**Kick-off: four-wheel rover chassis kit**

Schools and hobbyists ask us for a self-assembly, four-wheel-drive rover chassis that carries their own controller and battery. We expect to sell 1,000 kits a year. Parts and work should cost at most US$25 a kit. We are a small sheet-metal shop with no budget for moulds or press dies, and our bending tools give one inside radius, 1 mm.

What it must do:

- Turn on the spot on a hard floor (friction about 0.8) with 1 kg on board, battery included, and drive at 0.2 m/s or more.
- Measure distance anywhere from hard left to hard right without turning the rover. The lessons use the HC-SR04 ultrasonic module.
- Fit a storage box of 290 x 190 x 190 mm inside, wherever the sensor points.
- Weigh under 900 g without battery, so that it posts cheaply.
- Clear the floor by 15 mm everywhere, and by 40 mm over the middle half between the axles, for ramp crests.
- Survive beginners who drive it into a wall and keep pushing.

What it must fit:

- A 6 V pack with a 5.5 x 2.5 mm barrel plug, good for 5 A. Steady running should take no more than 11 W.
- The course controller: an 80 x 34 mm board with 3.2 mm holes on 72 x 20 mm and sockets on both long edges. It limits each motor to 1 A, and its resettable motor fuses hold 0.4 A.
- Add-on boards on M3 posts at 25 mm pitch, over at least 75 x 75 mm.

Pupils build it with a screwdriver and pliers. Only the supply wiring may need soldering, which the teacher does. It runs indoors but is stored in humid rooms.

## Design

## What a turn on the spot asks of the wheels

Steered wheels could turn it on the spot only with a pivot at every corner, so instead the left and right wheels run at different speeds and the tyres skid. I allow 0.8 kg for the rover with its controller. With the payload that makes 1.8 kg, or 4.4 N a wheel.

With a wheelbase of 165 mm and a track of 141 mm, the diagonal is 217 mm. Each tyre must pull 0.8 x 4.4 x 165/217 = 2.7 N. At a radius of 34 mm that is 0.091 N m.

The cheap stock gear motor comes with several ratios in the same case. At 1:48 it stalls at about 0.08 N m and cannot turn the loaded rover. At 1:120 it stalls at 0.17 N m and runs at 80 rpm, so the speed is 80/60 x π x 0.068 = 0.28 m/s. Halving the speed again would miss 0.2 m/s, so 1:120 it is. Its rated torque is only 0.042 N m, so a loaded turn is a short overload.

## Keeping the motors off the ramp crest

From axle to strap each motor is 51.5 mm long. How it lies decides the frame.

| Choice | Options | Outcome |
|---|---|---|
| Motor position | Level, pointing inward | Only 24 mm clear under the motor, which reaches to within 31 mm of the middle: fails the 40 mm target |
| | Upright | Clears, but the frame's top must reach over both axles, about 187 mm long, and sit some 10 mm higher |
| | **Sloping up inward at 45°** | 56 mm clear over the middle half; the top is only 109 mm long |
| Ranging | Three fixed modules | Three 15° beams see 45° of the 180° |
| | **One module on a pan servo** | Sees the whole arc |
| Servo position | In the deck's front edge | The sweep covers the front 32 mm of the deck |
| | **On a bracket ahead of the deck** | The sweep just misses the deck |
| Frame | Moulded plastic | Needs a mould we cannot pay for |
| | **Folded steel** | Needs no special tool |

The lowest point is the gearbox nose, 18.9 mm up. A 60 mm wheel would leave 14.9 mm, so I take the stock 68 mm wheel.

## Six sheet parts from one gauge

All six are 1 mm DC01 steel, which keeps the cost down: one sheet to buy, one bend radius, no press die. Aluminium would save mass that the limit does not ask for. Steel of 1.5 mm would add about 0.22 kg to the 0.8 kg and break the 900 g limit.

The lower body is a channel whose walls run down into four sloping legs. Its top stands 78.5 mm high, and its underside clears the motors' ends by 1.7 mm. Two bolts per motor pass through leg, gearbox and a cross brace, so the nuts bear on steel instead of plastic. Leg, gearbox, tab, coats and nut take 23.4 mm, so an M3 x 25 stands 1.6 mm out. The plastic between them can creep, so the bolts have a nylon locking patch.

Four 30 mm posts carry the deck. The controller hangs under the deck's rear on 8 mm supports. Supports, board and tallest parts take 15 mm, which leaves 15 mm above the lower body for wires. The deck's top stays free for a 5 x 5 grid of M3 holes. A notch at the rear takes the same servo without its bracket, for buyers who place their controller elsewhere.

| Piece | Number | Material | Process |
|---|---|---|---|
| Lower body | 1 | steel DC01, 1 mm | laser, two bends, grey powder coat |
| Deck | 1 | steel DC01, 1 mm | laser, two bends, black powder coat |
| Cross brace | 2 | steel DC01, 1 mm | laser, two bends on a narrow die, black |
| Servo bracket | 1 | steel DC01, 1 mm | laser, two bends on a narrow die, black |
| Sensor bracket | 1 | steel DC01, 1 mm | laser, one bend on a narrow die, black |
| Bumper | 1 | steel DC01, 1 mm | laser, one bend, black powder coat |
| Gear motor 1:120 | 4 | ABS, acetal, steel | bought |
| Wheel with tyre | 4 | ABS, rubber | bought |
| Servo, ranging module, switch, DC socket | 1 each | – | bought |
| Posts, grommets, screws, nuts | – | brass, rubber, steel | bought |

The narrow die lets holes and windows lie close to a bend. The coat adds 0.06 mm a face, and the 3.4 and 2.4 mm holes still clear their screws.

## The bumper meets the wall first

Without a bumper the loaded rover would weigh 17.2 N, and its head would meet the wall: the transducers stand 17 mm ahead of the front tyres. A push at their height, 156 mm, would lift the front wheels at 17.2 x 82.5/156 = 9.1 N. That happens before the tyres slip, at 0.8 x 17.2 = 13.8 N, so 9 N would be the steady load with the payload centred.

On the outer rim of one transducer it twists the servo with 9 x 21 = 189 N mm, or 0.19 N m. The servo stalls at 0.18 N m, so the head can be pushed aside. A hand or a shelf's edge can still do that above the bumper, so I choose metal gears. Swinging the head is easy by comparison. Its 22 g lie within 28.5 mm of the axis, so reaching 600° a second in 0.05 s takes under 0.004 N m.

The servo bracket would be the weak link. At its foot screws 14.7 mm of width is left: 9 x 45.8/(14.7/6) = 168 MPa. Beside the servo's ear screws 5.8 mm is left: 9 x 25.5/(5.8/6) = 237 MPa if the ears give no help. DC01 may yield anywhere from 140 to 280 MPa.

So a steel bumper takes the push. Its two arms lie on the deck, one on each side of the servo, and its front lip is folded down 7 mm ahead of the head's sweep. It stays 45 mm below the middle of the sensor's beam and weighs 45 g.

With it the loaded rover weighs 17.7 N, and its tyres slip at 0.8 x 17.7 = 14.2 N. If one 18 mm arm takes all of that from the lip's lower edge, it sees 14.2 x 9.5/(18/6) = 45 MPa. With the payload 50 mm back, the front stays down only if the wall's grip holds the lip with (14.2 x 105 - 17.7 x 55)/232 = 2.2 N, which adds 2.2 x 61.5/(18/6) = 45 MPa. Together that is 90 MPa, below the lowest yield of 140.

A hard knock can load the bumper more. Before release, a rover with 1 kg set forward on its deck, and then 50 mm back, must drive into a wall and keep pushing without bending any steel.

## Power and leads

At rated torque the motors take 4 x 0.37 A and the electronics about 0.3 A: 1.8 A, or 10.8 W at 6 V. With every motor at its 1 A limit and the servo stalled, the supply gives 4.85 A. That suits a 5 A socket and a 10 A rocker switch.

Each motor comes with its lead and a plug, which passes the 6.2 mm bore of a grommet. The sensor's lead leaves close to the pan axis, bows behind the head and drops through a slot in the deck.

## Building it with a screwdriver and pliers

1. Fit grommets and posts to the lower body.
2. Hold each motor on its leg with its two bolts. With the bolts drawn back flush, slide the brace in, push them home and fit the nuts. Push the motors' plugs up through the grommets.
3. Wire the deck on the bench: switch, socket, servo bracket, bumper, servo, controller.
4. Screw the deck to the posts and plug the motors in from the open rear end.
5. Fit the sensor bracket and horn, then the horn's centre screw, then the module, which would block that screw.
6. Press the wheels on, with the inner shaft ends backed up.

Four deck screws and the motors' plugs free the deck, which gives access to everything below. Posts for the grid holes above the controller must go on before the controller does.

## Check against the brief

| Target | Verdict |
|---|---|
| Turn on the spot with 1 kg | Met: 0.091 N m against 0.17 at stall; twice the rated torque, at about 0.6 A, so motor heat and the controller's fuses in long turns are to be tested |
| 0.2 m/s | Met: 0.28 m/s |
| Range hard left to hard right | Met: ±90°; the sensor lead has only about 2 mm to spare at full sweep, to be tested |
| Box 290 x 190 x 190 mm | Met: 267 x 168 x 172 mm, with the head at its worst angle |
| Under 900 g | Met: specified at 750 g, about 800 g added up with the controller |
| 15 mm and 40 mm clear | Met: 18.9 and 56 mm |
| Push against a wall | Steel met for a steady push: 90 MPa in the bumper against a yield of at least 140. Motors not shown: each gives 14.2/4 x 0.034 = 0.12 N m, nearly three times its rating, at about 0.75 A, so the fuses' trip time must be checked against motor heat. A hard knock is to be tested, and an edge at the head's height, above the bumper, can still bend the servo bracket: to bear a steady push at 156 mm with the payload centred, its shelf must grow from 34 to at least 39 mm wide and its foot from 21.5 to 26 mm |
| 11 W steady, 5 A plug | Plug met: 4.85 A. The 11 W is not shown: 10.8 W rests on an estimated 0.3 A for the electronics, and more than 0.35 A would miss, so that current must be measured; the pack needs its own fuse |
| Course controller | Met in size: supports on 72 x 20 mm for its 3.2 mm holes, both socket edges free; its fuses hold 0.4 A against 0.37 A at rated torque, to be checked warm |
| Add-on boards, 75 x 75 mm | Met: 100 x 100 mm between outer holes |
| Screwdriver and pliers | Met; only the supply wires at the switch, DC socket and supply plug need solder, from the teacher; the upper brace nuts sit close under the web and must be held with pliers |
| Humid storage | To be tested: steel coated after cutting, zinc-plated screws |
| US$25 a kit, 1,000 a year | Not costed: bought parts, sheet work, coating and packing must be priced before release; served by one sheet gauge, stock motors and wheels, and no moulds or press dies |

design.py (build123d, millimetres) builds the pieces and their assembly, and ends with product, the parts list, where each made piece names the folder of its shop programs. Its other words: bodies: what moves as one, the first standing still; joins: how the copies of a body hold; joints: a tree, each at 0 in the pose drawn; couples: gears, screws, belts and cables; rolls: how it runs on the floor; cables: drawn only; order: each copy with the way it comes from, and how far; show: about six seconds of the product at work; along: threaded on before the wire is fixed; carries: the load of its use; yearly: how many are made in a year; spec: the ratings, loads, sizes and flows of such a product; drives: what moves each axis; tools: tool points with their payload. Part 1 of 2:

FILE: design.py
"""Four-wheel-drive rover chassis kit: seven folded steel parts, four TT gear motors and an ultrasonic head on a pan servo.

The rover looks toward -y, and +x is its left side.
"""
import math

from build123d import *


# Sheet work
SHEET = 1
BEND_R = 1  # inside radius of every bend
BEND_OUT = BEND_R + SHEET
M3_HOLE, M2_HOLE = 3.4, 2.4  # ISO 273 medium; they still clear under the coat
UNIT_HOLE = 2.2  # M2 holes of the bought units
COAT = 0.06  # powder, on each face
SLOT_W = 3
EDGE_R = 2  # corners that hands meet

# Stance
WHEELBASE, TRACK = 165, 141
TYRE_D = 68
AXLE_Z = TYRE_D / 2
LEG_SLOPE = 45

# Lower body
BODY_TOP, BODY_W, BODY_L = 78.5, 103, 109
SILL_Z, ARCH_R = 56.7, 18
LEG_W, LEG_END, LEG_EAR_R = 22.5, 8, 4.2
LEG_WINDOW = 8  # clears the motor strap's hook
SHAFT_HOLE, PEG_HOLE = 8.5, 4.6
WALL_SLOT_Z, WALL_SLOT_L, WALL_SLOT_PITCH = 66.8, 28.5, 38.5
POST_PITCH, GROMMET_PITCH = (87, 70), (56, 70)

# Hexagon standoff M3 x 30
POST_L, POST_AF, POST_THREAD = 30, 5.5, 8

# Deck
DECK_TOP = BODY_TOP + POST_L + SHEET
DECK_W, DECK_L = 140, 177
LIP_H, WING_H, WING_START, WING_TIP = 7, 11, 56.5, 100
GILL_Y, GILL_DROP, GILL, GILL_PITCH = 84.3, 5.2, 3, 10
GRID, GRID_COUNT = 25, 5
END_SLOT_X, FRONT_SLOT_Y, REAR_SLOT_Y = 62.3, -81, 82
FRONT_SLOT_GAP, REAR_SLOT_GAP = 32.4, 41
LEAD_SLOT_Y, LEAD_SLOT_L = -66.7, 23
NOTCH_DEPTH = 13  # takes the servo in the kit's other layout
PANEL_X, PANEL_Y = 37.5, -65  # switch on the left, socket on the right

# Cross brace; stations run up the leg from the axle
BRACE_RISE = 14.5  # the web's top face above the motor's axis
BRACE_TAB_W, BRACE_TAB_END = 12.5, 12
BRACE_ARCH, BRACE_CROWN_W, BRACE_SPAN_W = 8, 44.5, 34.5
BRACE_SLOT_L, BRACE_SLOT_PITCH = 13, 23
BRACE_GAP = 0.25  # at each tab: two coats, and play to slide in; the bolts draw the springy legs in by the play

# Servo bracket
PAN_Y = -114.3
SHELF_TOP, SHELF_W, SHELF_FRONT = 130.8, 34, -123
FOOT_W, FOOT_END, FOOT_HEEL, FOOT_PITCH = 21.5, -75.5, -88.5, 12
WEB_SLOPE, WEB_KNEE, WEB_SHOULDER = 50, 14.5, 25

# Bumper
BUMPER_FRONT, BUMPER_HEEL, BUMPER_SCREW_Y = -150, -55, -66  # the head sweeps to -142.9
BUMPER_W, BUMPER_ARM, BUMPER_BAR, BUMPER_LIP, BUMPER_R = 134, 18, 12, 10, 6
BUMPER_PITCH = BUMPER_W - BUMPER_ARM

# Sensor bracket
HEAD_Z = 142.3  # underside of its foot
FACE_W, FACE_H, FACE_AHEAD, FACE_BEHIND = 50, 25, 8.4, 5.8
BROW = [(4.3, 18.4), (6, 21.7), (15, FACE_H)]  # relief over the header's solder joints
EYE_Z, EYE_HOLE = 13.5, 17
RELIEF_W, RELIEF_H, RELIEF_DEPTH = 11.6, 8.6, 3.5  # clears the crystal
HORN_ACCESS = 5

# Stock TT wheel, bought with its tyre on; z runs outward from the middle of the tyre
RIM_W, RIM_LIP_R, RIM_MOUTH_R, RIM_LIP_T = 26, 25.9, 24.3, 1.2
RIM_IN_R, RIM_SEAT_R = 23.1, 25
BEAD_W, RIDGE_R, RIDGE_T = 2.4, 26.4, 1.6  # bead grooves under the tyre
DRAFT = 1
SPOKES, SPOKE_T, SPOKE_TIP_W, SPOKE_ROOT_R, SPOKE_FILLET = 5, 3, 5.8, 9.8, 5.5
SPOKE_CLOCK, SPOKE_BEVEL = 19, 1.5
DIMPLE_AT, DIMPLE_D = 14.2, 1
FIN_T, FIN_POST_AT, FIN_POST_D, FIN_END = 0.8, 19.6, 1.8, -4.5  # a fin behind each spoke, with a round ejector post
CUP_R, CUP_DEPTH, CUP_WALL = 9.8, 4.5, 1.5
CAP_R, CAP_H = 4.8, 2
STUDS, STUD_AT, STUD_D, STUD_CLOCK = 4, 7.4, 1.7, 52
HUB_D, HUB_GAP = 11.25, 1  # the gap lies between hub and leg
HUB_COLLAR_R, HUB_COLLAR_Z, GUSSETS, GUSSET_T, GUSSET_END = 8.5, 1, 10, 1, -14
HUB_BORE, HUB_STOP_D = 5.3, 4.2  # 0.1 tight on the shaft's round lands; the shaft's end stops where the bore narrows
TYRE_W, TYRE_SHOULDER = 26.6, 2.2
TYRE_WALL = 1.8
TREAD_DEPTH, TREAD_BLOCKS, TREAD_GAP = 0.8, 24, 1.6
TREAD_ROWS = [(1, 4), (5, 8), (8.9, 11.9)]  # from and to, on each side of the middle
TREAD_ZIGZAG = [(-13, -0.6), (-4.8, 1.1), (4.8, -1.1), (13, 0.6)]

# TT gear motor 1:120; x runs from the shaft to the motor, z from the face that lies on the leg
CASE_W, CASE_T, CASE_NOSE, CASE_BACK, CASE_WALL = 22.5, 18.8, 11.3, 25, 1.2
CASE_SEAM, BULKHEAD_X = 11, 19.8
COLLAR_END, COLLAR_FLATS = 36, 17.2
LUG_L, LUG_W, LUG_T, LUG_HOLE = 5, 5, 2.6, 2.6
HOOK_X, HOOK, HOOK_H = 30.8, 4.6, 2
BOLT_X, BOLT_PITCH, BOLT_HOLE = 20.5, 17.5, 3.2
PEG_X, PEG_D, PEG_H = 11, 4, 2  # on the axis of the gear pin
CASE_SCREW_AT, CASE_SCREW_L, CASE_SCREW_SINK = (22.6, 5.2), 14, 1.8
SHAFT_D, SHAFT_FLATS, SHAFT_OUT, SHAFT_SHOULDER, SHAFT_BORE = 5.4, 3.7, 9, 1.1, 1.9
CAN_D, CAN_FLATS, CAN_END, CAN_WALL = 20.2, 15.1, 44.5, 0.6
END_CAP_L, END_BOSS_D, END_BOSS_L = 4.5, 9, 2
TAG_X, TAG_Y, TAG_TOP, TAG_W, TAG_T = 46.5, 6.5, 19.5, 2.2, 0.3
STRAP_W, STRAP_T = 7.6, 0.5
MOTOR_SHAFT_D, ARMATURE_D, ARMATURE_L, COMMUTATOR_D = 2, 12.6, 9, 4
GEAR_PIN_D, GEAR_PLAY = 2, 0.1
MODULE, SHIFT, PRESSURE_ANGLE = 0.5, 0.35, 20
PINION_TEETH, CROWN_TEETH = 8, 27
STAGES = [(8, 36), (16, 28), (8, 36)]  # spur stages behind the crown gear, 119.6 to 1 in all
GEAR_LEVELS = [(1.4, 4.4), (12.3, 14.1), (14.4, 17.4)]  # faces of their wheels

# MG90S servo; z runs up from the bottom of its case
SERVO_L, SERVO_W, SERVO_H, SERVO_WALL = 22.8, 12.2, 22.8, 0.8
SERVO_OFFSET = 5.3  # middle of the case from the output
SERVO_CUTOUT = (23.4, 12.8)
EAR_SPAN, EAR_T, EAR_TOP, EAR_PITCH = 32.3, 2.5, 21.3, 27.8
SERVO_COLLAR_D, SERVO_COLLAR_H, SERVO_BOSS_D, SERVO_BOSS_H = 11.8, 5.8, 6, 4.8
SPLINE_D, SPLINE_TEETH, SPLINE_H = 4.8, 20, 3.7
SERVO_LEAD_Z = 4.2
SERVO_SEAMS = (4.8, 17.3)  # floor, middle and lid
SERVO_GEAR_PITCH, SERVO_PIN_D = 5.5, 1.2
SERVO_STAGES = [(0.2, 10, 45), (0.2, 10, 45), (0.2, 11, 44), (0.25, 10, 34)]  # module and teeth, 275 to 1
SERVO_LEVELS = [(17.5, 18.4), (18.7, 19.7), (20.4, 21.6), (22.4, 25)]
SERVO_MOTOR, SERVO_POT, SERVO_BEARING = (10, 8, 12), (9, 4.5), (8, 2.5)
HORN_L, HORN_T, HORN_HUB_D, HORN_HUB_H, HORN_TIP_D, HORN_PITCH = 33, 1.5, 7, 4.8, 4, 20

# HC-SR04 ultrasonic module; z runs forward from the board's front face
SENSOR_L, SENSOR_H, SENSOR_T, SENSOR_HOLES = 45, 20, 1.4, (41.6, 16.6)
EYE_D, EYE_L, EYE_PITCH, MESH_D, MESH_PITCH = 16, 12, 26, 13, 1
CRYSTAL, CRYSTAL_Y = (10.6, 4.2, 3.6), -7.4
PIN_PITCH, PIN_W, PIN_Y, PIN_BACK, PIN_TOP = 2.54, 0.6, 8, 5.5, 15.5

# Rocker switch 21 x 15, DC socket 5.5 x 2.5 and grommet for an 8 mm hole
SWITCH_RIM, SWITCH_CUTOUT, SWITCH_DEPTH, SWITCH_TAB = (21, 15, 2), (19.2, 13), 12.5, (0.8, 4.8, 7.5)
SWITCH_TABS, ROCKER_L, ROCKER_W, ROCKER_H, ROCKER_THROW = (0, 7), 14, 9.4, 5.6, 20
SOCKET_FLANGE, SOCKET_NECK, SOCKET_FLATS, SOCKET_L = (13.8, 2), 12, 11, 9.5
SOCKET_MOUTH, SOCKET_MOUTH_AT, SOCKET_NUT, SOCKET_TAG = 6.3, (1.1, -0.6), (14, 4.3), (2.2, 0.4, 3)
SOCKET_PIN, SOCKET_TAG_Y = 2.45, 3
GROMMET_HOLE, GROMMET_D, GROMMET_BORE, GROMMET_LIP, GROMMET_CROWN = 8, 12, 6.2, 1.1, 2.2

# The buyer's controller hangs under the deck's open rear end, on four snap-in supports; it is no part of the kit
CONTROLLER, CONTROLLER_Y, TAIL_L = (80, 34, 1.6), 58, 1.8  # the solder tails stand out of its back
SUPPORT_H, SUPPORT_BASE, SUPPORT_D, SUPPORT_PITCH = 8, (12.7, 12.7, 1.6), 5, (72, 20)
SUPPORT_HOLE, SUPPORT_BARB, SUPPORT_TIP, SUPPORT_SLIT = 3.2, 0.4, 3.5, 1.2
PLUG_L, PLUG_T, PLUG_ENDS, PLUG_KEY, PLUG_GRIP = 14, 2.6, 0.28, 0.6, 0.05  # 2.54 mm crimp housings, 3 A; the 3-way one is a JR servo plug, 7.9 wide
PORT_L, PORT_H, PORT_WALL, PORT_DEPTH, PORT_LEAD_IN = 9, 5, 1.2, 7, 0.5  # their shrouded, angled headers
MOTOR_PORT_X, SERVO_PORT_X, SENSOR_PORT_X = (13, 25), 13, -14  # front and rear motors at the rear edge; servo and sensor at the front edge
USB, USB_WALL = (8.9, 3.2, 7.3), 0.3  # USB-C socket in the middle of the rear edge
FUSE_Y, CONVERTER_X, CAPACITOR_Y, CAPACITOR_PITCH = 5, 33, -11, 54
XT_W, XT_H, XT_L, XT_PITCH, XT_DEPTH, XT_WALL = 10.2, 5.2, 9, 5, 5, 0.7  # XT30 in the middle of the front edge, keyed, 15 A
SENSOR_SOCKET_H, SENSOR_SOCKET_BACK = 3.5, 5  # low socket that the sensor's pins pass through
SUPPLY_D, WIRE_D, SIGNAL_D = 1.8, 1.3, 1  # 20, 24 and 28 AWG
CLIP, CLIP_WALL, RIBBON_PITCH = (7.6, 6), 0.8, 1.3  # stick-on clip that pinches a flat lead
SENSOR_CLIP, SERVO_CLIP = (-7, -48), (19, -73)  # under the deck

# Slotted pan head screws ISO 1580 (head across, head high, slot, pitch) and nuts ISO 4032 (across flats, high)
PAN_HEAD = {2: (4, 1.3, 0.5, 0.4), 3: (5.6, 1.8, 0.8, 0.5)}
NUT = {2: (4, 1.6), 3: (5.5, 2.4)}
POST_SCREW_L, BOLT_L, EAR_SCREW_L, SENSOR_SCREW_L, HORN_SCREW_L, TAPPING_L = 6, 25, 12, 6, 4, 8

UP = (Align.CENTER, Align.CENTER, Align.MIN)
DOWN = (Align.CENTER, Align.CENTER, Align.MAX)
WALL_IN = BODY_W / 2 - SHEET
BRACE_W = 2 * (WALL_IN - CASE_T - BRACE_GAP)
NUT_SEAT = CASE_T + BRACE_GAP + SHEET
MOTOR_Z = CASE_T / 2
SERVO_Z = SHELF_TOP - SHEET - EAR_TOP
SPLINE_TOP = SERVO_H + SERVO_COLLAR_H + SPLINE_H
HUB_END = BODY_W / 2 + HUB_GAP - TRACK / 2
SPOKE_BACK = RIM_W / 2 - SPOKE_T
CROWN_R = TYRE_D / 2 - TREAD_DEPTH
CONTROLLER_Z = DECK_TOP - SHEET - SUPPORT_H - CONTROLLER[2]
CORNERS = [(1, -1), (-1, -1), (1, 1), (-1, 1)]  # front left, front right, rear left, rear right


def sin(angle):
    return math.sin(math.radians(angle))


def cos(angle):
    return math.cos(math.radians(angle))


def tan(angle):
    return math.tan(math.radians(angle))


def on_leg(along, across):
    """The y and z of a point on a rear leg: along it from the axle, and across it upward."""
    return (WHEELBASE / 2 - along * cos(LEG_SLOPE) + across * sin(LEG_SLOPE), AXLE_Z + along * sin(LEG_SLOPE) + across * cos(LEG_SLOPE))


def corners_at(sketch, *points):
    """The corners of a sketch that lie at these points."""
    return [min(sketch.vertices(), key=lambda v: math.dist((v.X, v.Y), p)) for p in points]


def folded(*points):
    """The section of a sheet that is folded along this middle line."""
    with BuildSketch() as section:
        with BuildLine():
            FilletPolyline(*points, radius=BEND_R + SHEET / 2)
        trace(line_width=SHEET)
    return section.sketch


def channel(width, top, bottom):
    """The section of a channel that is open downward, by its outer sizes."""
    x, z = (width - SHEET) / 2, top - SHEET / 2
    return folded((-x, bottom), (-x, z), (x, z), (x, bottom))


def flatted(across, flats):
    """A circle with two flats, which lie square to y."""
    with BuildSketch() as outline:
        Circle(across / 2)
        Rectangle(2 * across, flats, mode=Mode.INTERSECT)
    return outline.sketch


# Sheet-metal parts

def make_lower_body():
    with BuildPart() as body:
        extrude(Plane.XZ * channel(BODY_W, BODY_TOP, 0), amount=WHEELBASE, both=True)
        with BuildSketch(Plane.YZ) as side:
            toes = [on_leg(-LEG_END, LEG_W / 2), on_leg(-LEG_END, -LEG_W / 2)]
            arch = (toes[1][0] - (SILL_Z - toes[1][1]) / tan(LEG_SLOPE), SILL_Z)
            Polygon((0, SILL_Z), arch, toes[1], toes[0], on_leg(COLLAR_END, LEG_W / 2), (BODY_L / 2, BODY_TOP - BEND_OUT), (BODY_L / 2, BODY_TOP), (0, BODY_TOP), align=None)
            fillet(corners_at(side, arch), ARCH_R)
            fillet(corners_at(side, *toes), EDGE_R)
            with Locations(*[on_leg(BOLT_X, k * BOLT_PITCH / 2) for k in (-1, 1)]):
                Circle(LEG_EAR_R)
                Circle(M3_HOLE / 2, mode=Mode.SUBTRACT)
            with Locations(on_leg(0, 0)):
                Circle(SHAFT_HOLE / 2, mode=Mode.SUBTRACT)
            with Locations(on_leg(PEG_X, 0)):
                Circle(PEG_HOLE / 2, mode=Mode.SUBTRACT)
            with Locations(on_leg(HOOK_X, 0)):
                Rectangle(LEG_WINDOW, LEG_WINDOW, rotation=-LEG_SLOPE, mode=Mode.SUBTRACT)
            with Locations((WALL_SLOT_PITCH / 2, WALL_SLOT_Z)):
                SlotOverall(WALL_SLOT_L, SLOT_W, mode=Mode.SUBTRACT)
            mirror(about=Plane.YZ)
        extrude(amount=BODY_W, both=True, mode=Mode.INTERSECT)
        with Locations((0, 0, BODY_TOP)):
            with GridLocations(*POST_PITCH, 2, 2):
                Hole(M3_HOLE / 2, SHEET)
            with GridLocations(*GROMMET_PITCH, 2, 2):
                Hole(GROMMET_HOLE / 2, SHEET)
    return body.part


def make_deck():
    with BuildPart() as deck:
        extrude(Plane.XZ * channel(DECK_W, DECK_TOP, DECK_TOP - WING_H), amount=WING_TIP, both=True)
        with BuildSketch(Plane.YZ) as side:
            lip, wing, gill = DECK_TOP - LIP_H, DECK_TOP - WING_H, DECK_TOP - GILL_DROP
            Polygon((0, lip), (WING_START, lip), (WING_START + lip - wing, wing), (WING_TIP, wing), (DECK_L / 2, DECK_TOP - BEND_OUT), (DECK_L / 2, DECK_TOP), (0, DECK_TOP), align=None)
            fillet(corners_at(side, (WING_TIP, wing)), SHEET)
            with BuildSketch(mode=Mode.PRIVATE) as slant:
                Polygon((0, 0), (GILL, -GILL), (2 * GILL, -GILL), (GILL, 0), align=None)
                fillet(corners_at(slant, (0, 0), (2 * GILL, -GILL)), 0.2)  # the beam leaves no sharp point
            with Locations(*[(GILL_Y - k * GILL_PITCH, gill) for k in range(3)]):
                add(slant.sketch, mode=Mode.SUBTRACT)
            mirror(about=Plane.YZ)
        extrude(amount=DECK_W, both=True, mode=Mode.INTERSECT)
        with BuildSketch(Plane.XY.offset(DECK_TOP)):
            with GridLocations(GRID, GRID, GRID_COUNT, GRID_COUNT):
                Circle(M3_HOLE / 2)
            with GridLocations(*POST_PITCH, 2, 2):
                Circle(M3_HOLE / 2)
            with GridLocations(*GROMMET_PITCH, 2, 2):
                Circle(GROMMET_HOLE / 2)
            for x, y, gap in ((-SERVO_OFFSET, FRONT_SLOT_Y, FRONT_SLOT_GAP), (SERVO_OFFSET, REAR_SLOT_Y, REAR_SLOT_GAP)):
                for start, end in ((-END_SLOT_X, x - gap / 2), (x + gap / 2, END_SLOT_X)):
                    with Locations(((start + end) / 2, y)):
                        SlotOverall(end - start, SLOT_W)
            with Locations((0, LEAD_SLOT_Y)):
                SlotOverall(LEAD_SLOT_L, SLOT_W)
            with Locations((-SERVO_OFFSET, FRONT_SLOT_Y)), GridLocations(FOOT_PITCH, 0, 2, 1):
                Circle(M3_HOLE / 2)
            with Locations((SERVO_OFFSET, REAR_SLOT_Y)), GridLocations(EAR_PITCH, 0, 2, 1):
                Circle(M2_HOLE / 2)
            with Locations((SERVO_OFFSET, DECK_L / 2)):
                Rectangle(SERVO_CUTOUT[0], 2 * NOTCH_DEPTH)
            with Locations((0, BUMPER_SCREW_Y)), GridLocations(BUMPER_PITCH, 0, 2, 1):
                Circle(M3_HOLE / 2)
            with Locations((PANEL_X, PANEL_Y)):
                Rectangle(*[size + 2 * COAT for size in SWITCH_CUTOUT])  # cut-out of a 21 x 15 snap-in rocker switch
            with Locations((-PANEL_X, PANEL_Y)):
                add(flatted(SOCKET_NECK + 0.2 + 2 * COAT, SOCKET_FLATS + 0.2 + 2 * COAT))  # M12 neck of the DC socket, keyed by its flats
        extrude(amount=-SHEET, mode=Mode.SUBTRACT)
    return deck.part


def make_cross_brace():
    """y runs up the leg from the axle, z square to the motors' axes."""
    low, high = BOLT_X - BRACE_TAB_W / 2, BOLT_X + BRACE_TAB_W / 2
    with BuildPart() as brace:
        extrude(Plane.XZ.offset(-low) * channel(BRACE_W, BRACE_RISE, -BRACE_TAB_END), amount=BRACE_TAB_W + BRACE_ARCH, dir=(0, 1, 0))
        with BuildSketch():
            Polygon((0, low + BRACE_ARCH), (BRACE_SPAN_W / 2, low + BRACE_ARCH), (BRACE_SPAN_W / 2 + BRACE_ARCH, low), (BRACE_W / 2, low), (BRACE_W / 2, high),
                    (BRACE_W / 2 - BEND_OUT, high), (BRACE_CROWN_W / 2, high + BRACE_ARCH), (0, high + BRACE_ARCH), align=None)
            with Locations((BRACE_SLOT_PITCH / 2, BOLT_X + BRACE_ARCH)):
                SlotOverall(BRACE_SLOT_L, SLOT_W, mode=Mode.SUBTRACT)
            mirror(about=Plane.YZ)
        extrude(amount=BRACE_W, both=True, mode=Mode.INTERSECT)
        fillet(brace.edges().filter_by(Axis.X).group_by(Axis.Z)[0], EDGE_R)
        with BuildSketch(Plane.YZ):
            with Locations((BOLT_X, 0)), GridLocations(0, BOLT_PITCH, 1, 2):
                Circle(M3_HOLE / 2)
        extrude(amount=BRACE_W, both=True, mode=Mode.SUBTRACT)
    return brace.part


def make_servo_bracket():
    foot, shelf = DECK_TOP + SHEET / 2, SHELF_TOP - SHEET / 2
    knee = FOOT_HEEL - (shelf - foot) / tan(WEB_SLOPE)
    web = Plane((0, FOOT_HEEL, foot), x_dir=(-1, 0, 0), z_dir=(0, sin(WEB_SLOPE), cos(WEB_SLOPE)))
    with BuildPart() as bracket:
        extrude(Plane.YZ * folded((FOOT_END, foot), (FOOT_HEEL, foot), (knee, shelf), (SHELF_FRONT, shelf)), amount=SHELF_W / 2, both=True)
        with BuildSketch(web):
            Polygon((FOOT_W / 2, -FOOT_W), (SHELF_W / 2, -FOOT_W), (SHELF_W / 2, WEB_SHOULDER), (FOOT_W / 2, WEB_KNEE), align=None)
            mirror(about=Plane.YZ)
        extrude(amount=SHELF_W, both=True, mode=Mode.SUBTRACT)
        ends = bracket.edges().filter_by(Axis.Z).group_by(Axis.Y)
        fillet(ends[0] + ends[-1], SHEET)
        with BuildSketch(Plane.XY.offset(SHELF_TOP)):
            with Locations((0, PAN_Y)):
                Rectangle(*SERVO_CUTOUT)  # window and ear holes of a micro servo
                with GridLocations(EAR_PITCH, 0, 2, 1):
                    Circle(M2_HOLE / 2)
            with Locations((0, FRONT_SLOT_Y)), GridLocations(FOOT_PITCH, 0, 2, 1):
                Circle(M3_HOLE / 2)
        extrude(amount=DECK_TOP - SHELF_TOP, mode=Mode.SUBTRACT)
    return bracket.part


def make_bumper():
    """Two arms that lie on the deck, and a bar across their front with its lip folded down."""
    level, face = DECK_TOP + SHEET / 2, BUMPER_FRONT + SHEET / 2
    with BuildPart() as bumper:
        extrude(Plane.YZ * folded((BUMPER_HEEL, level), (face, level), (face, DECK_TOP + SHEET - BUMPER_LIP)), amount=BUMPER_W / 2, both=True)
        fillet(bumper.edges().filter_by(Axis.Y).group_by(Axis.Z)[0], EDGE_R)
        with BuildSketch(Plane.XY.offset(DECK_TOP + SHEET)):
            with Locations((0, BUMPER_FRONT + BUMPER_BAR)):  # open to the rear, round the servo and its bracket
                RectangleRounded(BUMPER_W - 2 * BUMPER_ARM, 2 * (BUMPER_HEEL - BUMPER_FRONT), BUMPER_R, align=(Align.CENTER, Align.MIN))
            with Locations((0, BUMPER_SCREW_Y)), GridLocations(BUMPER_PITCH, 0, 2, 1):
                Circle(M3_HOLE / 2)
        extrude(amount=-SHEET, mode=Mode.SUBTRACT)
        fillet(bumper.edges().filter_by(Axis.Z).group_by(Axis.Y)[-1], EDGE_R)
    return bumper.part


def make_sensor_bracket():
    """The origin is on the pan axis, under the foot."""
    face = SHEET / 2 - FACE_AHEAD
    with BuildPart() as bracket:
        extrude(Plane.YZ * folded((FACE_BEHIND, SHEET / 2), (face, SHEET / 2), (face, FACE_H)), amount=FACE_W / 2, both=True)
        fillet(bracket.edges().filter_by(Axis.Z).group_by(Axis.Y)[-1], EDGE_R)
        chamfer(bracket.edges().filter_by(Axis.Y).group_by(Axis.Z)[-1], EDGE_R)
        with BuildSketch(Plane.XZ.offset(FACE_AHEAD)) as openings:
            Polygon(*[(-x, z) for x, z in reversed(BROW)], *BROW, align=None)
            Rectangle(RELIEF_W, 2 * RELIEF_H)
            fillet(corners_at(openings, (RELIEF_W / 2, RELIEF_H), (-RELIEF_W / 2, RELIEF_H)), EDGE_R)
            with Locations((0, EYE_Z)):
                with GridLocations(EYE_PITCH, 0, 2, 1):
                    Circle(EYE_HOLE / 2)
                with GridLocations(*SENSOR_HOLES, 2, 2):
                    Circle(M2_HOLE / 2)
        extrude(amount=-RELIEF_DEPTH, mode=Mode.SUBTRACT)
        Cylinder(HORN_ACCESS / 2, SHEET, align=UP, mode=Mode.SUBTRACT)
        with GridLocations(HORN_PITCH, 0, 2, 1):
            Cylinder(M2_HOLE / 2, SHEET, align=UP, mode=Mode.SUBTRACT)
    return bracket.part


# Wheel

def make_wheel_rim():
    face, floor = RIM_W / 2, RIM_W / 2 - CUP_DEPTH
    lip, bead = face - RIM_LIP_T, face - RIM_LIP_T - BEAD_W
    with BuildPart() as rim:
        with BuildSketch(Plane.XY.offset(SPOKE_BACK)) as star:
            tip = RIM_IN_R + 1
            Polygon(*[Vector(x, y).rotate(Axis.Z, SPOKE_CLOCK + k * 360 / SPOKES) for k in range(SPOKES)
                      for x, y in ((tip, -SPOKE_TIP_W / 2), (tip, SPOKE_TIP_W / 2), (SPOKE_ROOT_R * cos(180 / SPOKES), SPOKE_ROOT_R * sin(180 / SPOKES)))], align=None)
            fillet(star.vertices().sort_by_distance((0, 0, 0))[:SPOKES], SPOKE_FILLET)
        extrude(amount=SPOKE_T, taper=3 * DRAFT)
        with BuildSketch(Plane.XZ):  # the spokes' ends dip under the lip
            Polygon((RIM_IN_R - SPOKE_BEVEL, face), (RIM_IN_R + SPOKE_BEVEL, face - 2 * SPOKE_BEVEL), (RIM_LIP_R, face), align=None)
        revolve(axis=Axis.Z, mode=Mode.SUBTRACT)
        with BuildSketch(Plane.XZ):  # barrel, with a groove for each bead
            groove = [(RIM_SEAT_R, bead - RIDGE_T), (RIDGE_R, bead - RIDGE_T), (RIDGE_R, bead), (RIM_SEAT_R, bead), (RIM_SEAT_R, lip), (RIM_LIP_R, lip), (RIM_LIP_R, face), (RIM_MOUTH_R, face)]
            Polygon(*groove, (RIM_IN_R + 0.2, lip - 0.6), (RIM_IN_R, SPOKE_BACK), (RIM_IN_R + (lip + SPOKE_BACK) * tan(DRAFT), -lip), *[(r, -z) for r, z in reversed(groove)], align=None)
        revolve(axis=Axis.Z)
        with BuildSketch(Plane.XZ):  # cup, collar and hub
            under = floor - CUP_WALL
            Polygon((0, HUB_END), (HUB_D / 2, HUB_END), (HUB_D / 2, HUB_COLLAR_Z), (HUB_COLLAR_R, HUB_COLLAR_Z), (HUB_COLLAR_R, under),
                    (CUP_R + CUP_WALL - 0.4, under), (CUP_R + CUP_WALL - 0.2, SPOKE_BACK), (0, SPOKE_BACK), align=None)
        revolve(axis=Axis.Z)
        with BuildPart(mode=Mode.PRIVATE) as gusset:
            with BuildSketch(Plane.XZ):
                Polygon((HUB_D / 2 - GUSSET_T / 2, GUSSET_END), (HUB_COLLAR_R - GUSSET_T / 4, HUB_COLLAR_Z), (HUB_D / 2 - GUSSET_T / 2, HUB_COLLAR_Z), align=None)
            extrude(amount=GUSSET_T / 2, both=True)
        with PolarLocations(0, GUSSETS, SPOKE_CLOCK):
            add(gusset.part)
        with BuildPart(mode=Mode.PRIVATE) as fin:
            with BuildSketch(Plane.XZ):
                root, end = HUB_COLLAR_R - FIN_T, RIM_IN_R + FIN_T
                Polygon((root, HUB_COLLAR_Z + FIN_T), (FIN_POST_AT, FIN_END + FIN_T), (end, FIN_END + FIN_T), (end, SPOKE_BACK), (root, SPOKE_BACK), align=None)
            extrude(amount=FIN_T / 2, both=True)
            with Locations((FIN_POST_AT, 0, FIN_END)):
                Cylinder(FIN_POST_D / 2, SPOKE_BACK - FIN_END, align=UP)
        with PolarLocations(0, SPOKES, SPOKE_CLOCK):
            add(fin.part)
        with BuildSketch(Plane.XZ) as recess:  # round the centre cap
            Polygon((CAP_R, floor), (CUP_R - 0.3, floor), (CUP_R, face), (0, face), (0, floor + CAP_H), (CAP_R - 0.1, floor + CAP_H), align=None)
            fillet(corners_at(recess, (CAP_R, floor), (CUP_R, floor)), CUP_WALL / 3)
        revolve(axis=Axis.Z, mode=Mode.SUBTRACT)
        with Locations((0, 0, floor)), PolarLocations(STUD_AT, STUDS, STUD_CLOCK):
            Cone(STUD_D / 2, STUD_D / 2 - 0.1, CAP_H, align=UP)
        with Locations((0, 0, face)), PolarLocations(DIMPLE_AT, SPOKES, SPOKE_CLOCK):
            Cone(DIMPLE_D / 2 - 0.1, DIMPLE_D / 2, DIMPLE_D / 2, align=DOWN, mode=Mode.SUBTRACT)
        seat = SHAFT_OUT - SHEET - HUB_GAP  # push fit on a TT motor's shaft, 5.4 with flats of 3.7
        bore, core = (flatted(across, SHAFT_FLATS).rotate(Axis.Z, 90) for across in (HUB_BORE, HUB_STOP_D))
        extrude(Plane.XY.offset(HUB_END) * bore, amount=seat, mode=Mode.SUBTRACT)
        extrude(Plane.XY.offset(HUB_END + seat) * core, amount=floor - HUB_END - seat, taper=0.6 * DRAFT, mode=Mode.SUBTRACT)
        chamfer(rim.faces().sort_by(Axis.Z)[0].inner_wires()[0].edges(), 0.4)
    return rim.part


def make_tyre():
    side, lip = TYRE_W / 2, RIM_W / 2 - RIM_LIP_T
    bore, inside = RIM_SEAT_R, CROWN_R - TYRE_WALL
    with BuildPart() as tyre:
        with BuildSketch(Plane.XZ):  # six rows of tread
            for start, end in TREAD_ROWS:
                with Locations(*[(TYRE_D / 2 - TREAD_DEPTH, k * (start + end) / 2) for k in (-1, 1)]):
                    Rectangle(2 * TREAD_DEPTH, end - start)
        revolve(axis=Axis.Z)
        with BuildPart(mode=Mode.PRIVATE) as groove:
            with BuildSketch(Plane.YZ.offset(inside)):
                Polygon(*[(y + TREAD_GAP / 2, z) for z, y in TREAD_ZIGZAG], *[(y - TREAD_GAP / 2, z) for z, y in reversed(TREAD_ZIGZAG)], align=None)
            extrude(amount=2 * TYRE_WALL)
        with PolarLocations(0, TREAD_BLOCKS):
            add(groove.part, mode=Mode.SUBTRACT)
        with BuildSketch(Plane.XZ) as carcass:
            well = lip - BEAD_W
            half = [(CROWN_R, side), (RIM_LIP_R + 0.1, side), (RIM_LIP_R + 0.1, lip), (bore, lip), (bore, well), (RIDGE_R + 0.3, well), (RIDGE_R + 1.8, side - TYRE_WALL), (inside, side - TYRE_WALL)]
            Polygon(*half, *[(r, -z) for r, z in reversed(half)], align=None)
            fillet(corners_at(carcass, (CROWN_R, side), (CROWN_R, -side)), TYRE_SHOULDER)
            fillet(corners_at(carcass, (inside, side - TYRE_WALL), (inside, TYRE_WALL - side)), 1)
            fillet(corners_at(carcass, (RIM_LIP_R, side), (RIM_LIP_R, -side)), 0.6)
        revolve(axis=Axis.Z)
    return tyre.part


# Gears of the bought drives

def gear(module, teeth, level, facing, shift=0.0, gap=False):
    """Teeth at height level, with a tooth, or a gap, turned toward the angle facing."""
    # Each flank is an arc through three points of its involute
    pitch = module * teeth / 2
    base, root, tip = pitch * cos(PRESSURE_ANGLE), pitch - module * (1.25 - shift), pitch + module * (0.95 + shift)
    involute = lambda r: math.sqrt(max(r * r / base ** 2 - 1, 0)) - math.acos(min(base / r, 1))
    half = lambda r: math.degrees(module * (math.pi / 2 + 2 * shift * tan(PRESSURE_ANGLE) - 0.1) / (2 * pitch) + involute(pitch) - involute(r))
    radii = (root, (root + tip) / 2, tip)
    edges = []
    for k in range(teeth):
        middle = facing + (k + 0.5 * gap) * 360 / teeth
        rise, fall, following = ([(r * cos(a + side * half(r)), r * sin(a + side * half(r)), level) for r in radii] for a, side in ((middle, -1), (middle, 1), (middle + 360 / teeth, -1)))
        edges += [Edge.make_three_point_arc(*rise), Edge.make_line(rise[-1], fall[-1]), Edge.make_three_point_arc(*reversed(fall)), Edge.make_line(fall[0], following[0])]
    return Face(Wire(edges))


def stepped_gear(wheel, pinion, faces, top, facing, bore):
    """A wheel with a pinion above it; each is (module, teeth, shift)."""
    with BuildPart() as pair:
        extrude(gear(wheel[0], wheel[1], faces[0], facing[0], wheel[2], gap=True), amount=faces[1] - faces[0])
        extrude(gear(pinion[0], pinion[1], faces[1], facing[1], pinion[2]), amount=top - faces[1])
        Cylinder(bore / 2, 2 * top, mode=Mode.SUBTRACT)
    return pair.part


# TT gear motor

MOTOR_AXIS = Plane((0, 0, MOTOR_Z), x_dir=(0, 1, 0), z_dir=(1, 0, 0))


def gearbox_half(keep):
    with BuildPart() as case:
        with Locations(((CASE_BACK - CASE_NOSE) / 2, 0)):
            Box(CASE_BACK + CASE_NOSE, CASE_W, CASE_T, align=UP)
        fillet(case.edges().filter_by(Axis.Z).group_by(Axis.X)[0], 2)
        extrude(MOTOR_AXIS.offset(CASE_BACK) * (flatted(CASE_W - 0.2, COLLAR_FLATS) - flatted(CAN_D, CAN_FLATS)), amount=COLLAR_END - CASE_BACK)
        with Locations((HOOK_X, 0, MOTOR_Z)), Locations(*[(0, 0, k * (COLLAR_FLATS + HOOK_H) / 2) for k in (-1, 1)]):
            Box(HOOK, HOOK, HOOK_H)
        with Locations((-CASE_NOSE - LUG_L / 2, 0, MOTOR_Z)):
            Box(LUG_L, LUG_W, LUG_T)
            Hole(LUG_HOLE / 2)
        with Locations((PEG_X, 0)):
            Cylinder(PEG_D / 2, PEG_H, align=DOWN)
        with BuildSketch(Plane.XY.offset(CASE_WALL)):  # room for the gears
            with Locations(((BULKHEAD_X + CASE_WALL - CASE_NOSE) / 2, 0)):
                RectangleRounded(BULKHEAD_X + CASE_NOSE - CASE_WALL, CASE_W - 2 * CASE_WALL, 1)
            with Locations((BOLT_X, 0)), GridLocations(0, BOLT_PITCH, 1, 2):
                Circle(BOLT_HOLE / 2 + CASE_WALL, mode=Mode.SUBTRACT)
        extrude(amount=CASE_T - 2 * CASE_WALL, mode=Mode.SUBTRACT)
        with Locations(MOTOR_AXIS.offset(CASE_BACK)):
            Cylinder(3.1, CASE_BACK - BULKHEAD_X, align=DOWN, mode=Mode.SUBTRACT)  # seat of the motor's front bush
        Hole((SHAFT_D + GEAR_PLAY) / 2)
        with Locations((PEG_X, 0, MOTOR_Z)):
            Cylinder(GEAR_PIN_D / 2, CASE_T - 0.8, mode=Mode.SUBTRACT)
        with Locations((BOLT_X, 0)), GridLocations(0, BOLT_PITCH, 1, 2):
            Hole(BOLT_HOLE / 2)
        with Locations((CASE_SCREW_AT[0], 0)), GridLocations(0, 2 * CASE_SCREW_AT[1], 1, 2):
            Cylinder(1.8, CASE_SCREW_SINK, align=UP, mode=Mode.SUBTRACT)
            Cylinder(1, CASE_T - CASE_WALL, align=UP, mode=Mode.SUBTRACT)
        split(bisect_by=Plane.XY.offset(CASE_SEAM), keep=keep)
    return case.part


def make_gearbox_case():
    return gearbox_half(Keep.BOTTOM)


def make_gearbox_lid():
    return gearbox_half(Keep.TOP)


def make_gearbox_steelwork():
    with BuildPart() as steel:
        with Locations((PEG_X, 0, MOTOR_Z)):
            Cylinder(GEAR_PIN_D / 2, CASE_T - 0.8)
        with Locations((CASE_SCREW_AT[0], 0, CASE_SCREW_SINK)), GridLocations(0, 2 * CASE_SCREW_AT[1], 1, 2):
            Cylinder(1.7, 1.4, align=DOWN)
            Cylinder(1, CASE_SCREW_L, align=UP)
    return steel.part


def make_crown_gear():
    pitch, level = MODULE * CROWN_TEETH / 2, MOTOR_Z - MODULE * PINION_TEETH / 2
    root, tip = level - MODULE * (1.25 + SHIFT), level + MODULE * (0.9 - SHIFT)
    half = lambda z: MODULE * (math.pi / 4 - SHIFT * tan(PRESSURE_ANGLE) - 0.1) + (level - z) * tan(PRESSURE_ANGLE)
    with BuildPart() as crown:
        extrude(gear(MODULE, STAGES[0][0], GEAR_LEVELS[0][0], 180, SHIFT), amount=root - 1.4 - GEAR_LEVELS[0][0])
        with Locations((0, 0, root)):
            Cylinder(pitch + 0.8, 1.4, align=DOWN)
            Cylinder(GEAR_PIN_D, GEAR_LEVELS[1][0] - GEAR_PLAY - root, align=UP)
        with BuildPart(mode=Mode.PRIVATE) as tooth:
            with BuildSketch(Plane.YZ.offset(pitch - 0.2)):
                Polygon((-half(root), root), (half(root), root), (half(tip), tip), (-half(tip), tip), align=None)
            extrude(amount=0.9)
        with PolarLocations(0, CROWN_TEETH, 180 / CROWN_TEETH):
            add(tooth.part)
        Hole((GEAR_PIN_D + GEAR_PLAY) / 2, CASE_T)
    return crown.part


def make_idler_gear():
    """Turns freely on the output shaft."""
    (low, high), top = GEAR_LEVELS[0], GEAR_LEVELS[2][0] - 2 * GEAR_PLAY
    with BuildPart() as idler:
        extrude(gear(MODULE, STAGES[0][1], low, 0, -SHIFT, gap=True), amount=high - low)
        with Locations((0, 0, high)):
            Cylinder(3.3, MOTOR_Z - high, align=UP)
        extrude(gear(MODULE, STAGES[1][0], MOTOR_Z, 0), amount=top - MOTOR_Z)
        Hole((SHAFT_D + GEAR_PLAY) / 2, CASE_T)
    return idler.part


def make_stepped_gear():
    return stepped_gear((MODULE, STAGES[1][1], 0), (MODULE, STAGES[2][0], SHIFT), GEAR_LEVELS[1], GEAR_LEVELS[2][1], (180, 180), GEAR_PIN_D + GEAR_PLAY)


def make_output_gear():
    """Moulded in one with the double-ended shaft."""
    low, high = GEAR_LEVELS[2]
    with BuildPart() as output:
        extrude(gear(MODULE, STAGES[2][1], low, 0, -SHIFT, gap=True), amount=high - low)
        extrude(Plane.XY.offset(-SHAFT_OUT) * flatted(SHAFT_D, SHAFT_FLATS).rotate(Axis.Z, 90), amount=CASE_T + 2 * SHAFT_OUT)
        with Locations((0, 0, -SHAFT_SHOULDER)):
            Cylinder(SHAFT_D / 2, CASE_T + SHAFT_SHOULDER + 0.5, align=UP)
        ends = output.faces().sort_by(Axis.Z)
        chamfer(ends[0].edges() + ends[-1].edges(), 0.3)
        with Locations((0, 0, -SHAFT_OUT), (0, 0, CASE_T + SHAFT_OUT)):
            Cylinder(SHAFT_BORE / 2, 14, mode=Mode.SUBTRACT)
    return output.part


def make_motor_can():
    with BuildPart() as can:
        extrude(MOTOR_AXIS.offset(CASE_BACK) * flatted(CAN_D, CAN_FLATS), amount=CAN_END - CASE_BACK)
        extrude(MOTOR_AXIS.offset(CASE_BACK + CAN_WALL) * flatted(CAN_D - 2 * CAN_WALL, CAN_FLATS - 2 * CAN_WALL), amount=CAN_END, mode=Mode.SUBTRACT)
        with Locations(MOTOR_AXIS.offset(CASE_BACK)):
            Cylinder(3.05, 1.6, align=DOWN)  # front bush
            Cylinder((MOTOR_SHAFT_D + GEAR_PLAY) / 2, 4, mode=Mode.SUBTRACT)
    return can.part


def make_motor_magnets():
    with BuildPart() as magnets:
        extrude(MOTOR_AXIS.offset(CASE_BACK + 3) * flatted(CAN_D - 2 * CAN_WALL, ARMATURE_D - 1), amount=ARMATURE_L + 3)
        with Locations(MOTOR_AXIS):
            Cylinder(ARMATURE_D / 2 + 0.4, CAN_END, align=UP, mode=Mode.SUBTRACT)
    return magnets.part


def make_motor_brushes():
    """Two leaf brushes on the commutator, each in one with its solder tag."""
    inner, bow = COMMUTATOR_D / 2, MOTOR_Z + 3
    with BuildPart() as brushes:
        with BuildSketch(Plane.YZ.offset(TAG_X)):
            Polygon((inner, MOTOR_Z - 1.5), (inner + TAG_T, MOTOR_Z - 1.5), (inner + TAG_T, bow), (TAG_Y + TAG_T / 2, bow), (TAG_Y + TAG_T / 2, TAG_TOP),
                    (TAG_Y - TAG_T / 2, TAG_TOP), (TAG_Y - TAG_T / 2, bow + TAG_T), (inner, bow + TAG_T), align=None)
            mirror(about=Plane.YZ)
        extrude(amount=TAG_W / 2, both=True)
        with Locations((TAG_X, 0, TAG_TOP - 1.2)):
            Box(1, CAN_D, 1.2, mode=Mode.SUBTRACT)  # eyes for the wires
    return brushes.part


def make_motor_end_cap():
    with BuildPart() as cap:
        extrude(MOTOR_AXIS.offset(CAN_END) * flatted(CAN_D, CAN_FLATS), amount=END_CAP_L)
        extrude(MOTOR_AXIS.offset(CAN_END) * flatted(CAN_D - 4, CAN_FLATS - 4), amount=END_CAP_L - 1, mode=Mode.SUBTRACT)
        with Locations(MOTOR_AXIS.offset(CAN_END + END_CAP_L)):
            Cylinder(END_BOSS_D / 2, END_BOSS_L, align=UP)
            Cylinder((MOTOR_SHAFT_D + GEAR_PLAY) / 2, 2 * END_BOSS_L, mode=Mode.SUBTRACT)
        with Locations((TAG_X, 0, MOTOR_Z)), GridLocations(0, 2 * TAG_Y, 1, 2):
            Box(TAG_W, TAG_T, CAN_D, align=UP, mode=Mode.SUBTRACT)
    return cap.part


def make_motor_rotor():
    with BuildPart() as rotor:
        with BuildSketch(MOTOR_AXIS.offset(CASE_BACK + 4.5)):
            Circle(ARMATURE_D / 2)
            with PolarLocations(ARMATURE_D / 2, 3):
                Rectangle(ARMATURE_D / 2, 1.6, mode=Mode.SUBTRACT)
        extrude(amount=ARMATURE_L)
        with Locations(MOTOR_AXIS.offset(BULKHEAD_X - 3.4)):
            Cylinder(MOTOR_SHAFT_D / 2, CAN_END + END_CAP_L + END_BOSS_L - BULKHEAD_X + 3.1, align=UP)
        with Locations(MOTOR_AXIS.offset(TAG_X - 1)):
            Cylinder(COMMUTATOR_D / 2, 4.6)
    return rotor.part


def make_motor_pinion():
    with BuildPart() as pinion:
        extrude(MOTOR_AXIS * gear(MODULE, PINION_TEETH, BULKHEAD_X - 3.4, -90, SHIFT), amount=4)
        with Locations(MOTOR_AXIS):
            Cylinder(MOTOR_SHAFT_D / 2, CASE_BACK, align=UP, mode=Mode.SUBTRACT)
    return pinion.part


def make_motor_strap():
    start, end = HOOK_X - HOOK / 2 - 1.5, CAN_END + END_CAP_L + END_BOSS_L
    with BuildPart() as strap:
        with BuildSketch(Plane.XZ) as loop:
            with Locations((start, MOTOR_Z)):
                Rectangle(end + STRAP_T - start, COLLAR_FLATS + 2 * STRAP_T, align=(Align.MIN, Align.CENTER))
                Rectangle(end - start, COLLAR_FLATS, align=(Align.MIN, Align.CENTER), mode=Mode.SUBTRACT)
            inner, outer = loop.vertices().group_by(Axis.X)[-2:]
            fillet(outer, 2 + STRAP_T)
            fillet(corners_at(loop, *[(v.X, v.Y) for v in inner]), 2)
        extrude(amount=STRAP_W / 2, both=True)
        with Locations((HOOK_X, 0, MOTOR_Z)):
            Box(HOOK, HOOK + 0.4, 2 * CASE_T, mode=Mode.SUBTRACT)
    return strap.part


# MG90S servo

SERVO_SCREWS = [(-SERVO_OFFSET + i * (SERVO_L / 2 - 1.2), j * (SERVO_W / 2 - 1.2)) for i, j in CORNERS]
SERVO_DECK = SERVO_SEAMS[1] - SERVO_WALL
SERVO_ROOF = SERVO_H + SERVO_COLLAR_H - SERVO_WALL

def servo_section(low, high):
    with BuildPart() as case:
        with Locations((-SERVO_OFFSET, 0)):
            Box(SERVO_L, SERVO_W, SERVO_H, align=UP)
        fillet(case.edges().filter_by(Axis.Z), 0.4)
        with BuildSketch(Plane.XY.offset(EAR_TOP)):
            with Locations((-SERVO_OFFSET, 0)):
                RectangleRounded(EAR_SPAN, SERVO_W, 0.4)
                with GridLocations(EAR_PITCH, 0, 2, 1):
                    Circle(UNIT_HOLE / 2, mode=Mode.SUBTRACT)
                with GridLocations(EAR_SPAN, 0, 2, 1):
                    Rectangle(EAR_SPAN - EAR_PITCH, 1.1, mode=Mode.SUBTRACT)
        extrude(amount=-EAR_T)
        with Locations((0, 0, SERVO_H)):
            Cylinder(SERVO_COLLAR_D / 2, SERVO_COLLAR_H, align=UP)
            with Locations((-SERVO_GEAR_PITCH, 0)):
                Cylinder(SERVO_BOSS_D / 2, SERVO_BOSS_H, align=UP)
        with BuildSketch() as room:
            with Locations((-SERVO_OFFSET, 0)):
                Rectangle(SERVO_L - 2 * SERVO_WALL, SERVO_W - 2 * SERVO_WALL)
            chamfer(room.vertices(), 2.2)
        for floor, ceiling in ((SERVO_WALL, SERVO_DECK), (SERVO_SEAMS[1], SERVO_H - SERVO_WALL)):
            extrude(Plane.XY.offset(floor) * room.sketch, amount=ceiling - floor, mode=Mode.SUBTRACT)
        with Locations((0, 0, SERVO_SEAMS[1])):
            height = SERVO_ROOF - SERVO_BEARING[1] - SERVO_SEAMS[1]
            Cylinder(SERVO_COLLAR_D / 2 - SERVO_WALL, height, align=UP, mode=Mode.SUBTRACT)
            Cylinder(SERVO_BEARING[0] / 2, height + SERVO_BEARING[1], align=UP, mode=Mode.SUBTRACT)
            Cylinder(SPLINE_D / 2 + 0.2, SERVO_H, align=UP, mode=Mode.SUBTRACT)
            with Locations((-SERVO_GEAR_PITCH, 0)):
                Cylinder(SERVO_BOSS_D / 2 - SERVO_WALL, height, align=UP, mode=Mode.SUBTRACT)
        with Locations((0, 0, SERVO_DECK)), Locations((0, 0), (-2 * SERVO_GEAR_PITCH, 0)):
            Cylinder(SERVO_PIN_D, SERVO_WALL, align=UP, mode=Mode.SUBTRACT)
        add(make_servo_steelwork(), mode=Mode.SUBTRACT)
        with Locations((0, 0, low)):
            Box(2 * EAR_SPAN, EAR_SPAN, high - low, align=UP, mode=Mode.INTERSECT)
    return case.part


def make_servo_floor():
    return servo_section(0, SERVO_SEAMS[0])


def make_servo_case():
    return servo_section(*SERVO_SEAMS)


def make_servo_lid():
    return servo_section(SERVO_SEAMS[1], SPLINE_TOP)


def make_servo_steelwork():
    with BuildPart() as steel:
        with Locations((-SERVO_GEAR_PITCH, 0, SERVO_DECK)):
            Cylinder(SERVO_PIN_D / 2, SERVO_H + SERVO_BOSS_H - SERVO_WALL - SERVO_DECK, align=UP)
        with Locations(*SERVO_SCREWS):
            Cylinder(0.85, SERVO_WALL, align=UP)
            Cylinder(0.5, EAR_TOP, align=UP)
    return steel.part


def make_servo_motor():
    across, flats, length = SERVO_MOTOR
    with BuildPart() as motor:
        extrude(Plane.XY.offset(SERVO_DECK) * flatted(across, flats).rotate(Axis.Z, 90), amount=-length)
        with Locations((0, 0, SERVO_DECK - length / 2)):
            Cylinder(flats / 2 - 0.9, length - 2, mode=Mode.SUBTRACT)
            Cylinder(0.55, length, mode=Mode.SUBTRACT)
    return motor.part


def make_servo_rotor():
    (module, teeth, _), (_, flats, length), (low, high) = SERVO_STAGES[0], SERVO_MOTOR, SERVO_LEVELS[0]
    with BuildPart() as rotor:
        extrude(gear(module, teeth, low, 0, SHIFT), amount=high - low)
        with Locations((0, 0, SERVO_DECK - length / 2)):
            Cylinder(flats / 2 - 1.2, length - 2.4)
        with Locations((0, 0, low)):
            Cylinder(0.5, low - SERVO_DECK + length, align=DOWN)
    return rotor.part


def servo_gear(k, facing):
    """The wheel of stage k with the pinion of the next."""
    (module, _, wheel), (next_module, pinion, _) = SERVO_STAGES[k:k + 2]
    top = SERVO_LEVELS[k + 1][1] + 0.2 if k == 2 else SERVO_LEVELS[k + 2][0] - GEAR_PLAY
    return stepped_gear((module, wheel, -SHIFT), (next_module, pinion, SHIFT), SERVO_LEVELS[k], top, facing, SERVO_PIN_D + 0.06)


def make_servo_first_gear():
    return servo_gear(0, (180, 0))


def make_servo_second_gear():
    return servo_gear(1, (180, 180))


def make_servo_third_gear():
    return servo_gear(2, (0, 0))


def make_servo_output():
    """Output gear with its 20-tooth spline; its spindle turns the potentiometer."""
    (module, _, teeth), (low, high) = SERVO_STAGES[3], SERVO_LEVELS[3]
    with BuildPart() as output:
        extrude(gear(module, teeth, low, 180, -SHIFT, gap=True), amount=high - low)
        with Locations((0, 0, low)):
            Cylinder(SPLINE_D / 2, SPLINE_TOP - SPLINE_H - low, align=UP)
            Cylinder(SERVO_PIN_D / 2, low - SERVO_DECK + SERVO_POT[1] - 1, align=DOWN)
        extrude(Plane.XY.offset(SPLINE_TOP) * spline(), amount=-SPLINE_H)
        with Locations((0, 0, SPLINE_TOP)):
            Hole(1, HORN_SCREW_L + 1)
    return output.part


def spline():
    with BuildSketch() as outline:
        Polygon(*[Vector(SPLINE_D / 2 - 0.25 * (k % 2), 0).rotate(Axis.Z, k * 180 / SPLINE_TEETH) for k in range(2 * SPLINE_TEETH)], align=None)
    return outline.sketch


def make_servo_bearing():
    with BuildPart() as bearing:
        with Locations((0, 0, SERVO_ROOF)):
            Cylinder(SERVO_BEARING[0] / 2, SERVO_BEARING[1], align=DOWN)
            Hole(SPLINE_D / 2 + 0.02)
    return bearing.part


def make_servo_potentiometer():
    across, high = SERVO_POT
    with BuildPart() as pot:
        with Locations((0, 0, SERVO_DECK)):
            Cylinder(across / 2, high, align=DOWN)
            Hole(SERVO_PIN_D / 2 + 0.03, high - 0.8)
        with Locations((across / 2 - 1.5, 0, SERVO_DECK - high)), GridLocations(0, 2, 1, 3):
            Cylinder(0.3, SERVO_DECK - high - SERVO_LEAD_Z + 1.6, align=DOWN)  # its legs reach the board
    return pot.part


def make_servo_board():
    top = SERVO_LEAD_Z - 1.6
    with BuildPart() as board:
        with BuildSketch(Plane.XY.offset(top)) as outline:
            with Locations((-SERVO_OFFSET, 0)):
                Rectangle(SERVO_L - 2 * SERVO_WALL, SERVO_W - 2 * SERVO_WALL)
            chamfer(outline.vertices(), 2.2)
        extrude(amount=-0.8)
        with Locations((-2, 0, top), (-2 * SERVO_GEAR_PITCH, 0, top)):
            Box(4, 5, 1.4, align=UP)  # controller and bridge
    return board.part


def make_servo_lead():
    with BuildPart() as lead:
        with BuildSketch(Plane.YZ.offset(SERVO_L / 2 - SERVO_OFFSET)):
            with Locations((0, SERVO_LEAD_Z)), GridLocations(WIRE_D, 0, 3, 1):
                Circle(WIRE_D / 2 + 0.05)
        extrude(amount=2.5)
    return lead.part


def make_servo_horn():
    """The origin is in the middle of the arms' top face."""
    with BuildPart() as horn:
        with BuildSketch():
            tip = (HORN_L - HORN_TIP_D) / 2
            Polygon(*[(k * x, k * y) for k in (1, -1) for x, y in ((tip, -HORN_TIP_D / 2), (tip, HORN_TIP_D / 2), (0, HORN_HUB_D / 2 - 0.2))], align=None)
            with GridLocations(2 * tip, 0, 2, 1):
                Circle(HORN_TIP_D / 2)
                Circle(0.5, mode=Mode.SUBTRACT)
            with GridLocations(HORN_PITCH, 0, 2, 1):
                Circle(0.8, mode=Mode.SUBTRACT)  # pilots of the tapping screws
        extrude(amount=-HORN_T)
        Cylinder(HORN_HUB_D / 2, HORN_HUB_H, align=DOWN)
        extrude(Plane.XY.offset(SERVO_Z + SPLINE_TOP - HEAD_Z) * spline(), amount=-HORN_HUB_H, mode=Mode.SUBTRACT)
        Hole(UNIT_HOLE / 2)
    return horn.part


# HC-SR04 ultrasonic module

def make_sensor_board():
    with BuildPart() as board:
        with BuildSketch():
            Rectangle(SENSOR_L, SENSOR_H)
            with GridLocations(*SENSOR_HOLES, 2, 2):
                Circle(UNIT_HOLE / 2, mode=Mode.SUBTRACT)
            with Locations((0, PIN_Y)), GridLocations(PIN_PITCH, 0, 4, 1):
                Rectangle(PIN_W, PIN_W, mode=Mode.SUBTRACT)
        extrude(amount=-SENSOR_T)
    return board.part


def make_transducer():
    with BuildPart() as can:
        Cylinder(EYE_D / 2, EYE_L, align=UP)
        fillet(can.edges().sort_by(Axis.Z)[-1], 0.3)
        with Locations((0, 0, EYE_L)):
            Hole(MESH_D / 2, 2)
    return can.part


def make_transducer_mesh():
    with BuildPart() as mesh:
        with Locations((0, 0, EYE_L - 0.2)):
            Cylinder(MESH_D / 2, 1.8, align=DOWN)
        with BuildSketch(Plane.XY.offset(EYE_L - 0.2)):
            steps = [(k + 0.5) * MESH_PITCH for k in range(-7, 7)]
            with Locations(Rot(Z=45)), Locations(*[(x, y) for x in steps for y in steps if math.hypot(x, y) < MESH_D / 2 - 0.55]):
                Rectangle(0.7 * MESH_PITCH, 0.7 * MESH_PITCH)
        extrude(amount=-0.6, mode=Mode.SUBTRACT)
    return mesh.part


def make_sensor_crystal():
    with BuildPart() as crystal:
        with BuildSketch():
            with Locations((0, CRYSTAL_Y)):
                SlotOverall(*CRYSTAL[:2])
        extrude(amount=CRYSTAL[2])
        fillet(crystal.edges().group_by(Axis.Z)[-1], 0.4)
    return crystal.part


def make_sensor_chips():
    with BuildPart() as chips:
        with Locations((0, 0, -SENSOR_T)):
            with GridLocations(EYE_PITCH / 2, 0, 3, 1):
                Box(4, 8.7, 1.5, align=DOWN)
            with Locations((0, PIN_Y)):
                Box(4 * PIN_PITCH, PIN_PITCH, PIN_PITCH, align=DOWN)
                with GridLocations(PIN_PITCH, 0, 4, 1):
                    Box(PIN_W, PIN_W, PIN_PITCH, align=DOWN, mode=Mode.SUBTRACT)
    return chips.part


def make_sensor_pins():
    """From -x to +x: ground, echo, trigger and supply, the HC-SR04's order with its pins up."""
    with BuildPart() as pins:
        with Locations((0, PIN_Y)), GridLocations(PIN_PITCH, 0, 4, 1):
            with Locations((0, 0, 1.2)):
                Box(PIN_W, PIN_W, PIN_BACK + 1.2, align=DOWN)
            with Locations((0, -PIN_W / 2, -PIN_BACK)):
                Box(PIN_W, PIN_TOP - PIN_Y + PIN_W / 2, PIN_W, align=(Align.CENTER, Align.MIN, Align.CENTER))
    return pins.part


# Panel parts

def make_switch_housing():
    length, width = SWITCH_CUTOUT[0] - 0.3, SWITCH_CUTOUT[1] - 0.3
    with BuildPart() as housing:
        Box(*SWITCH_RIM, align=UP)
        fillet(housing.edges().filter_by(Axis.Z), 0.6)
        chamfer(housing.faces().sort_by(Axis.Z)[-1].edges(), 0.3)
        Box(length, width, SWITCH_DEPTH, align=DOWN)
        with BuildSketch(Plane.XZ):  # snap wedges
            Polygon((length / 2, -SHEET), (length / 2, -0.65 * SWITCH_DEPTH), (length / 2 + 0.65, -SHEET - 0.4), (length / 2 + 0.65, -SHEET), align=None)
            mirror(about=Plane.YZ)
        extrude(amount=width / 4, both=True)
        with Locations((0, 0, -4.5)):
            Box(ROCKER_L + 1, ROCKER_W + 0.3, SWITCH_DEPTH, align=UP, mode=Mode.SUBTRACT)
        Cylinder(0.65, ROCKER_W + 2, rotation=(90, 0, 0), mode=Mode.SUBTRACT)
        with Locations(*[(x, 0, -SWITCH_DEPTH) for x in SWITCH_TABS]):
            Box(*SWITCH_TAB, align=DOWN)
            with Locations((0, 0, -SWITCH_TAB[2] / 2)):
                Cylinder(0.8, 2, rotation=(0, 90, 0), mode=Mode.SUBTRACT)
    return housing.part


def make_switch_rocker():
    with BuildPart() as rocker:
        with BuildSketch(Plane.XZ):
            end, rim = ROCKER_L / 2, SWITCH_RIM[2]
            Polygon((-end + 0.4, -1), (end - 0.6, -1), (end - 0.2, rim + 0.4), (0.5, rim + 2), (-end + 2.4, rim + ROCKER_H - 1.2), (-end + 0.4, rim), align=None)
        extrude(amount=ROCKER_W / 2, both=True)
        Cylinder(0.6, ROCKER_W + 1.8, rotation=(90, 0, 0))
    return rocker.part


def make_socket_body():
    with BuildPart() as body:
        with BuildSketch(Plane.XZ):
            rim, high = SOCKET_FLANGE[0] / 2, SOCKET_FLANGE[1]
            Polygon((0, 0), (rim, 0), (rim, 0.6 * high), (0.7 * rim, high), (0, high), align=None)
        revolve(axis=Axis.Z)
        extrude(flatted(SOCKET_NECK, SOCKET_FLATS), amount=-SOCKET_L)
        with Locations((*SOCKET_MOUTH_AT, SOCKET_FLANGE[1])):
            Hole(SOCKET_MOUTH / 2, 10)  # takes a 5.5 x 2.5 barrel plug
    return body.part
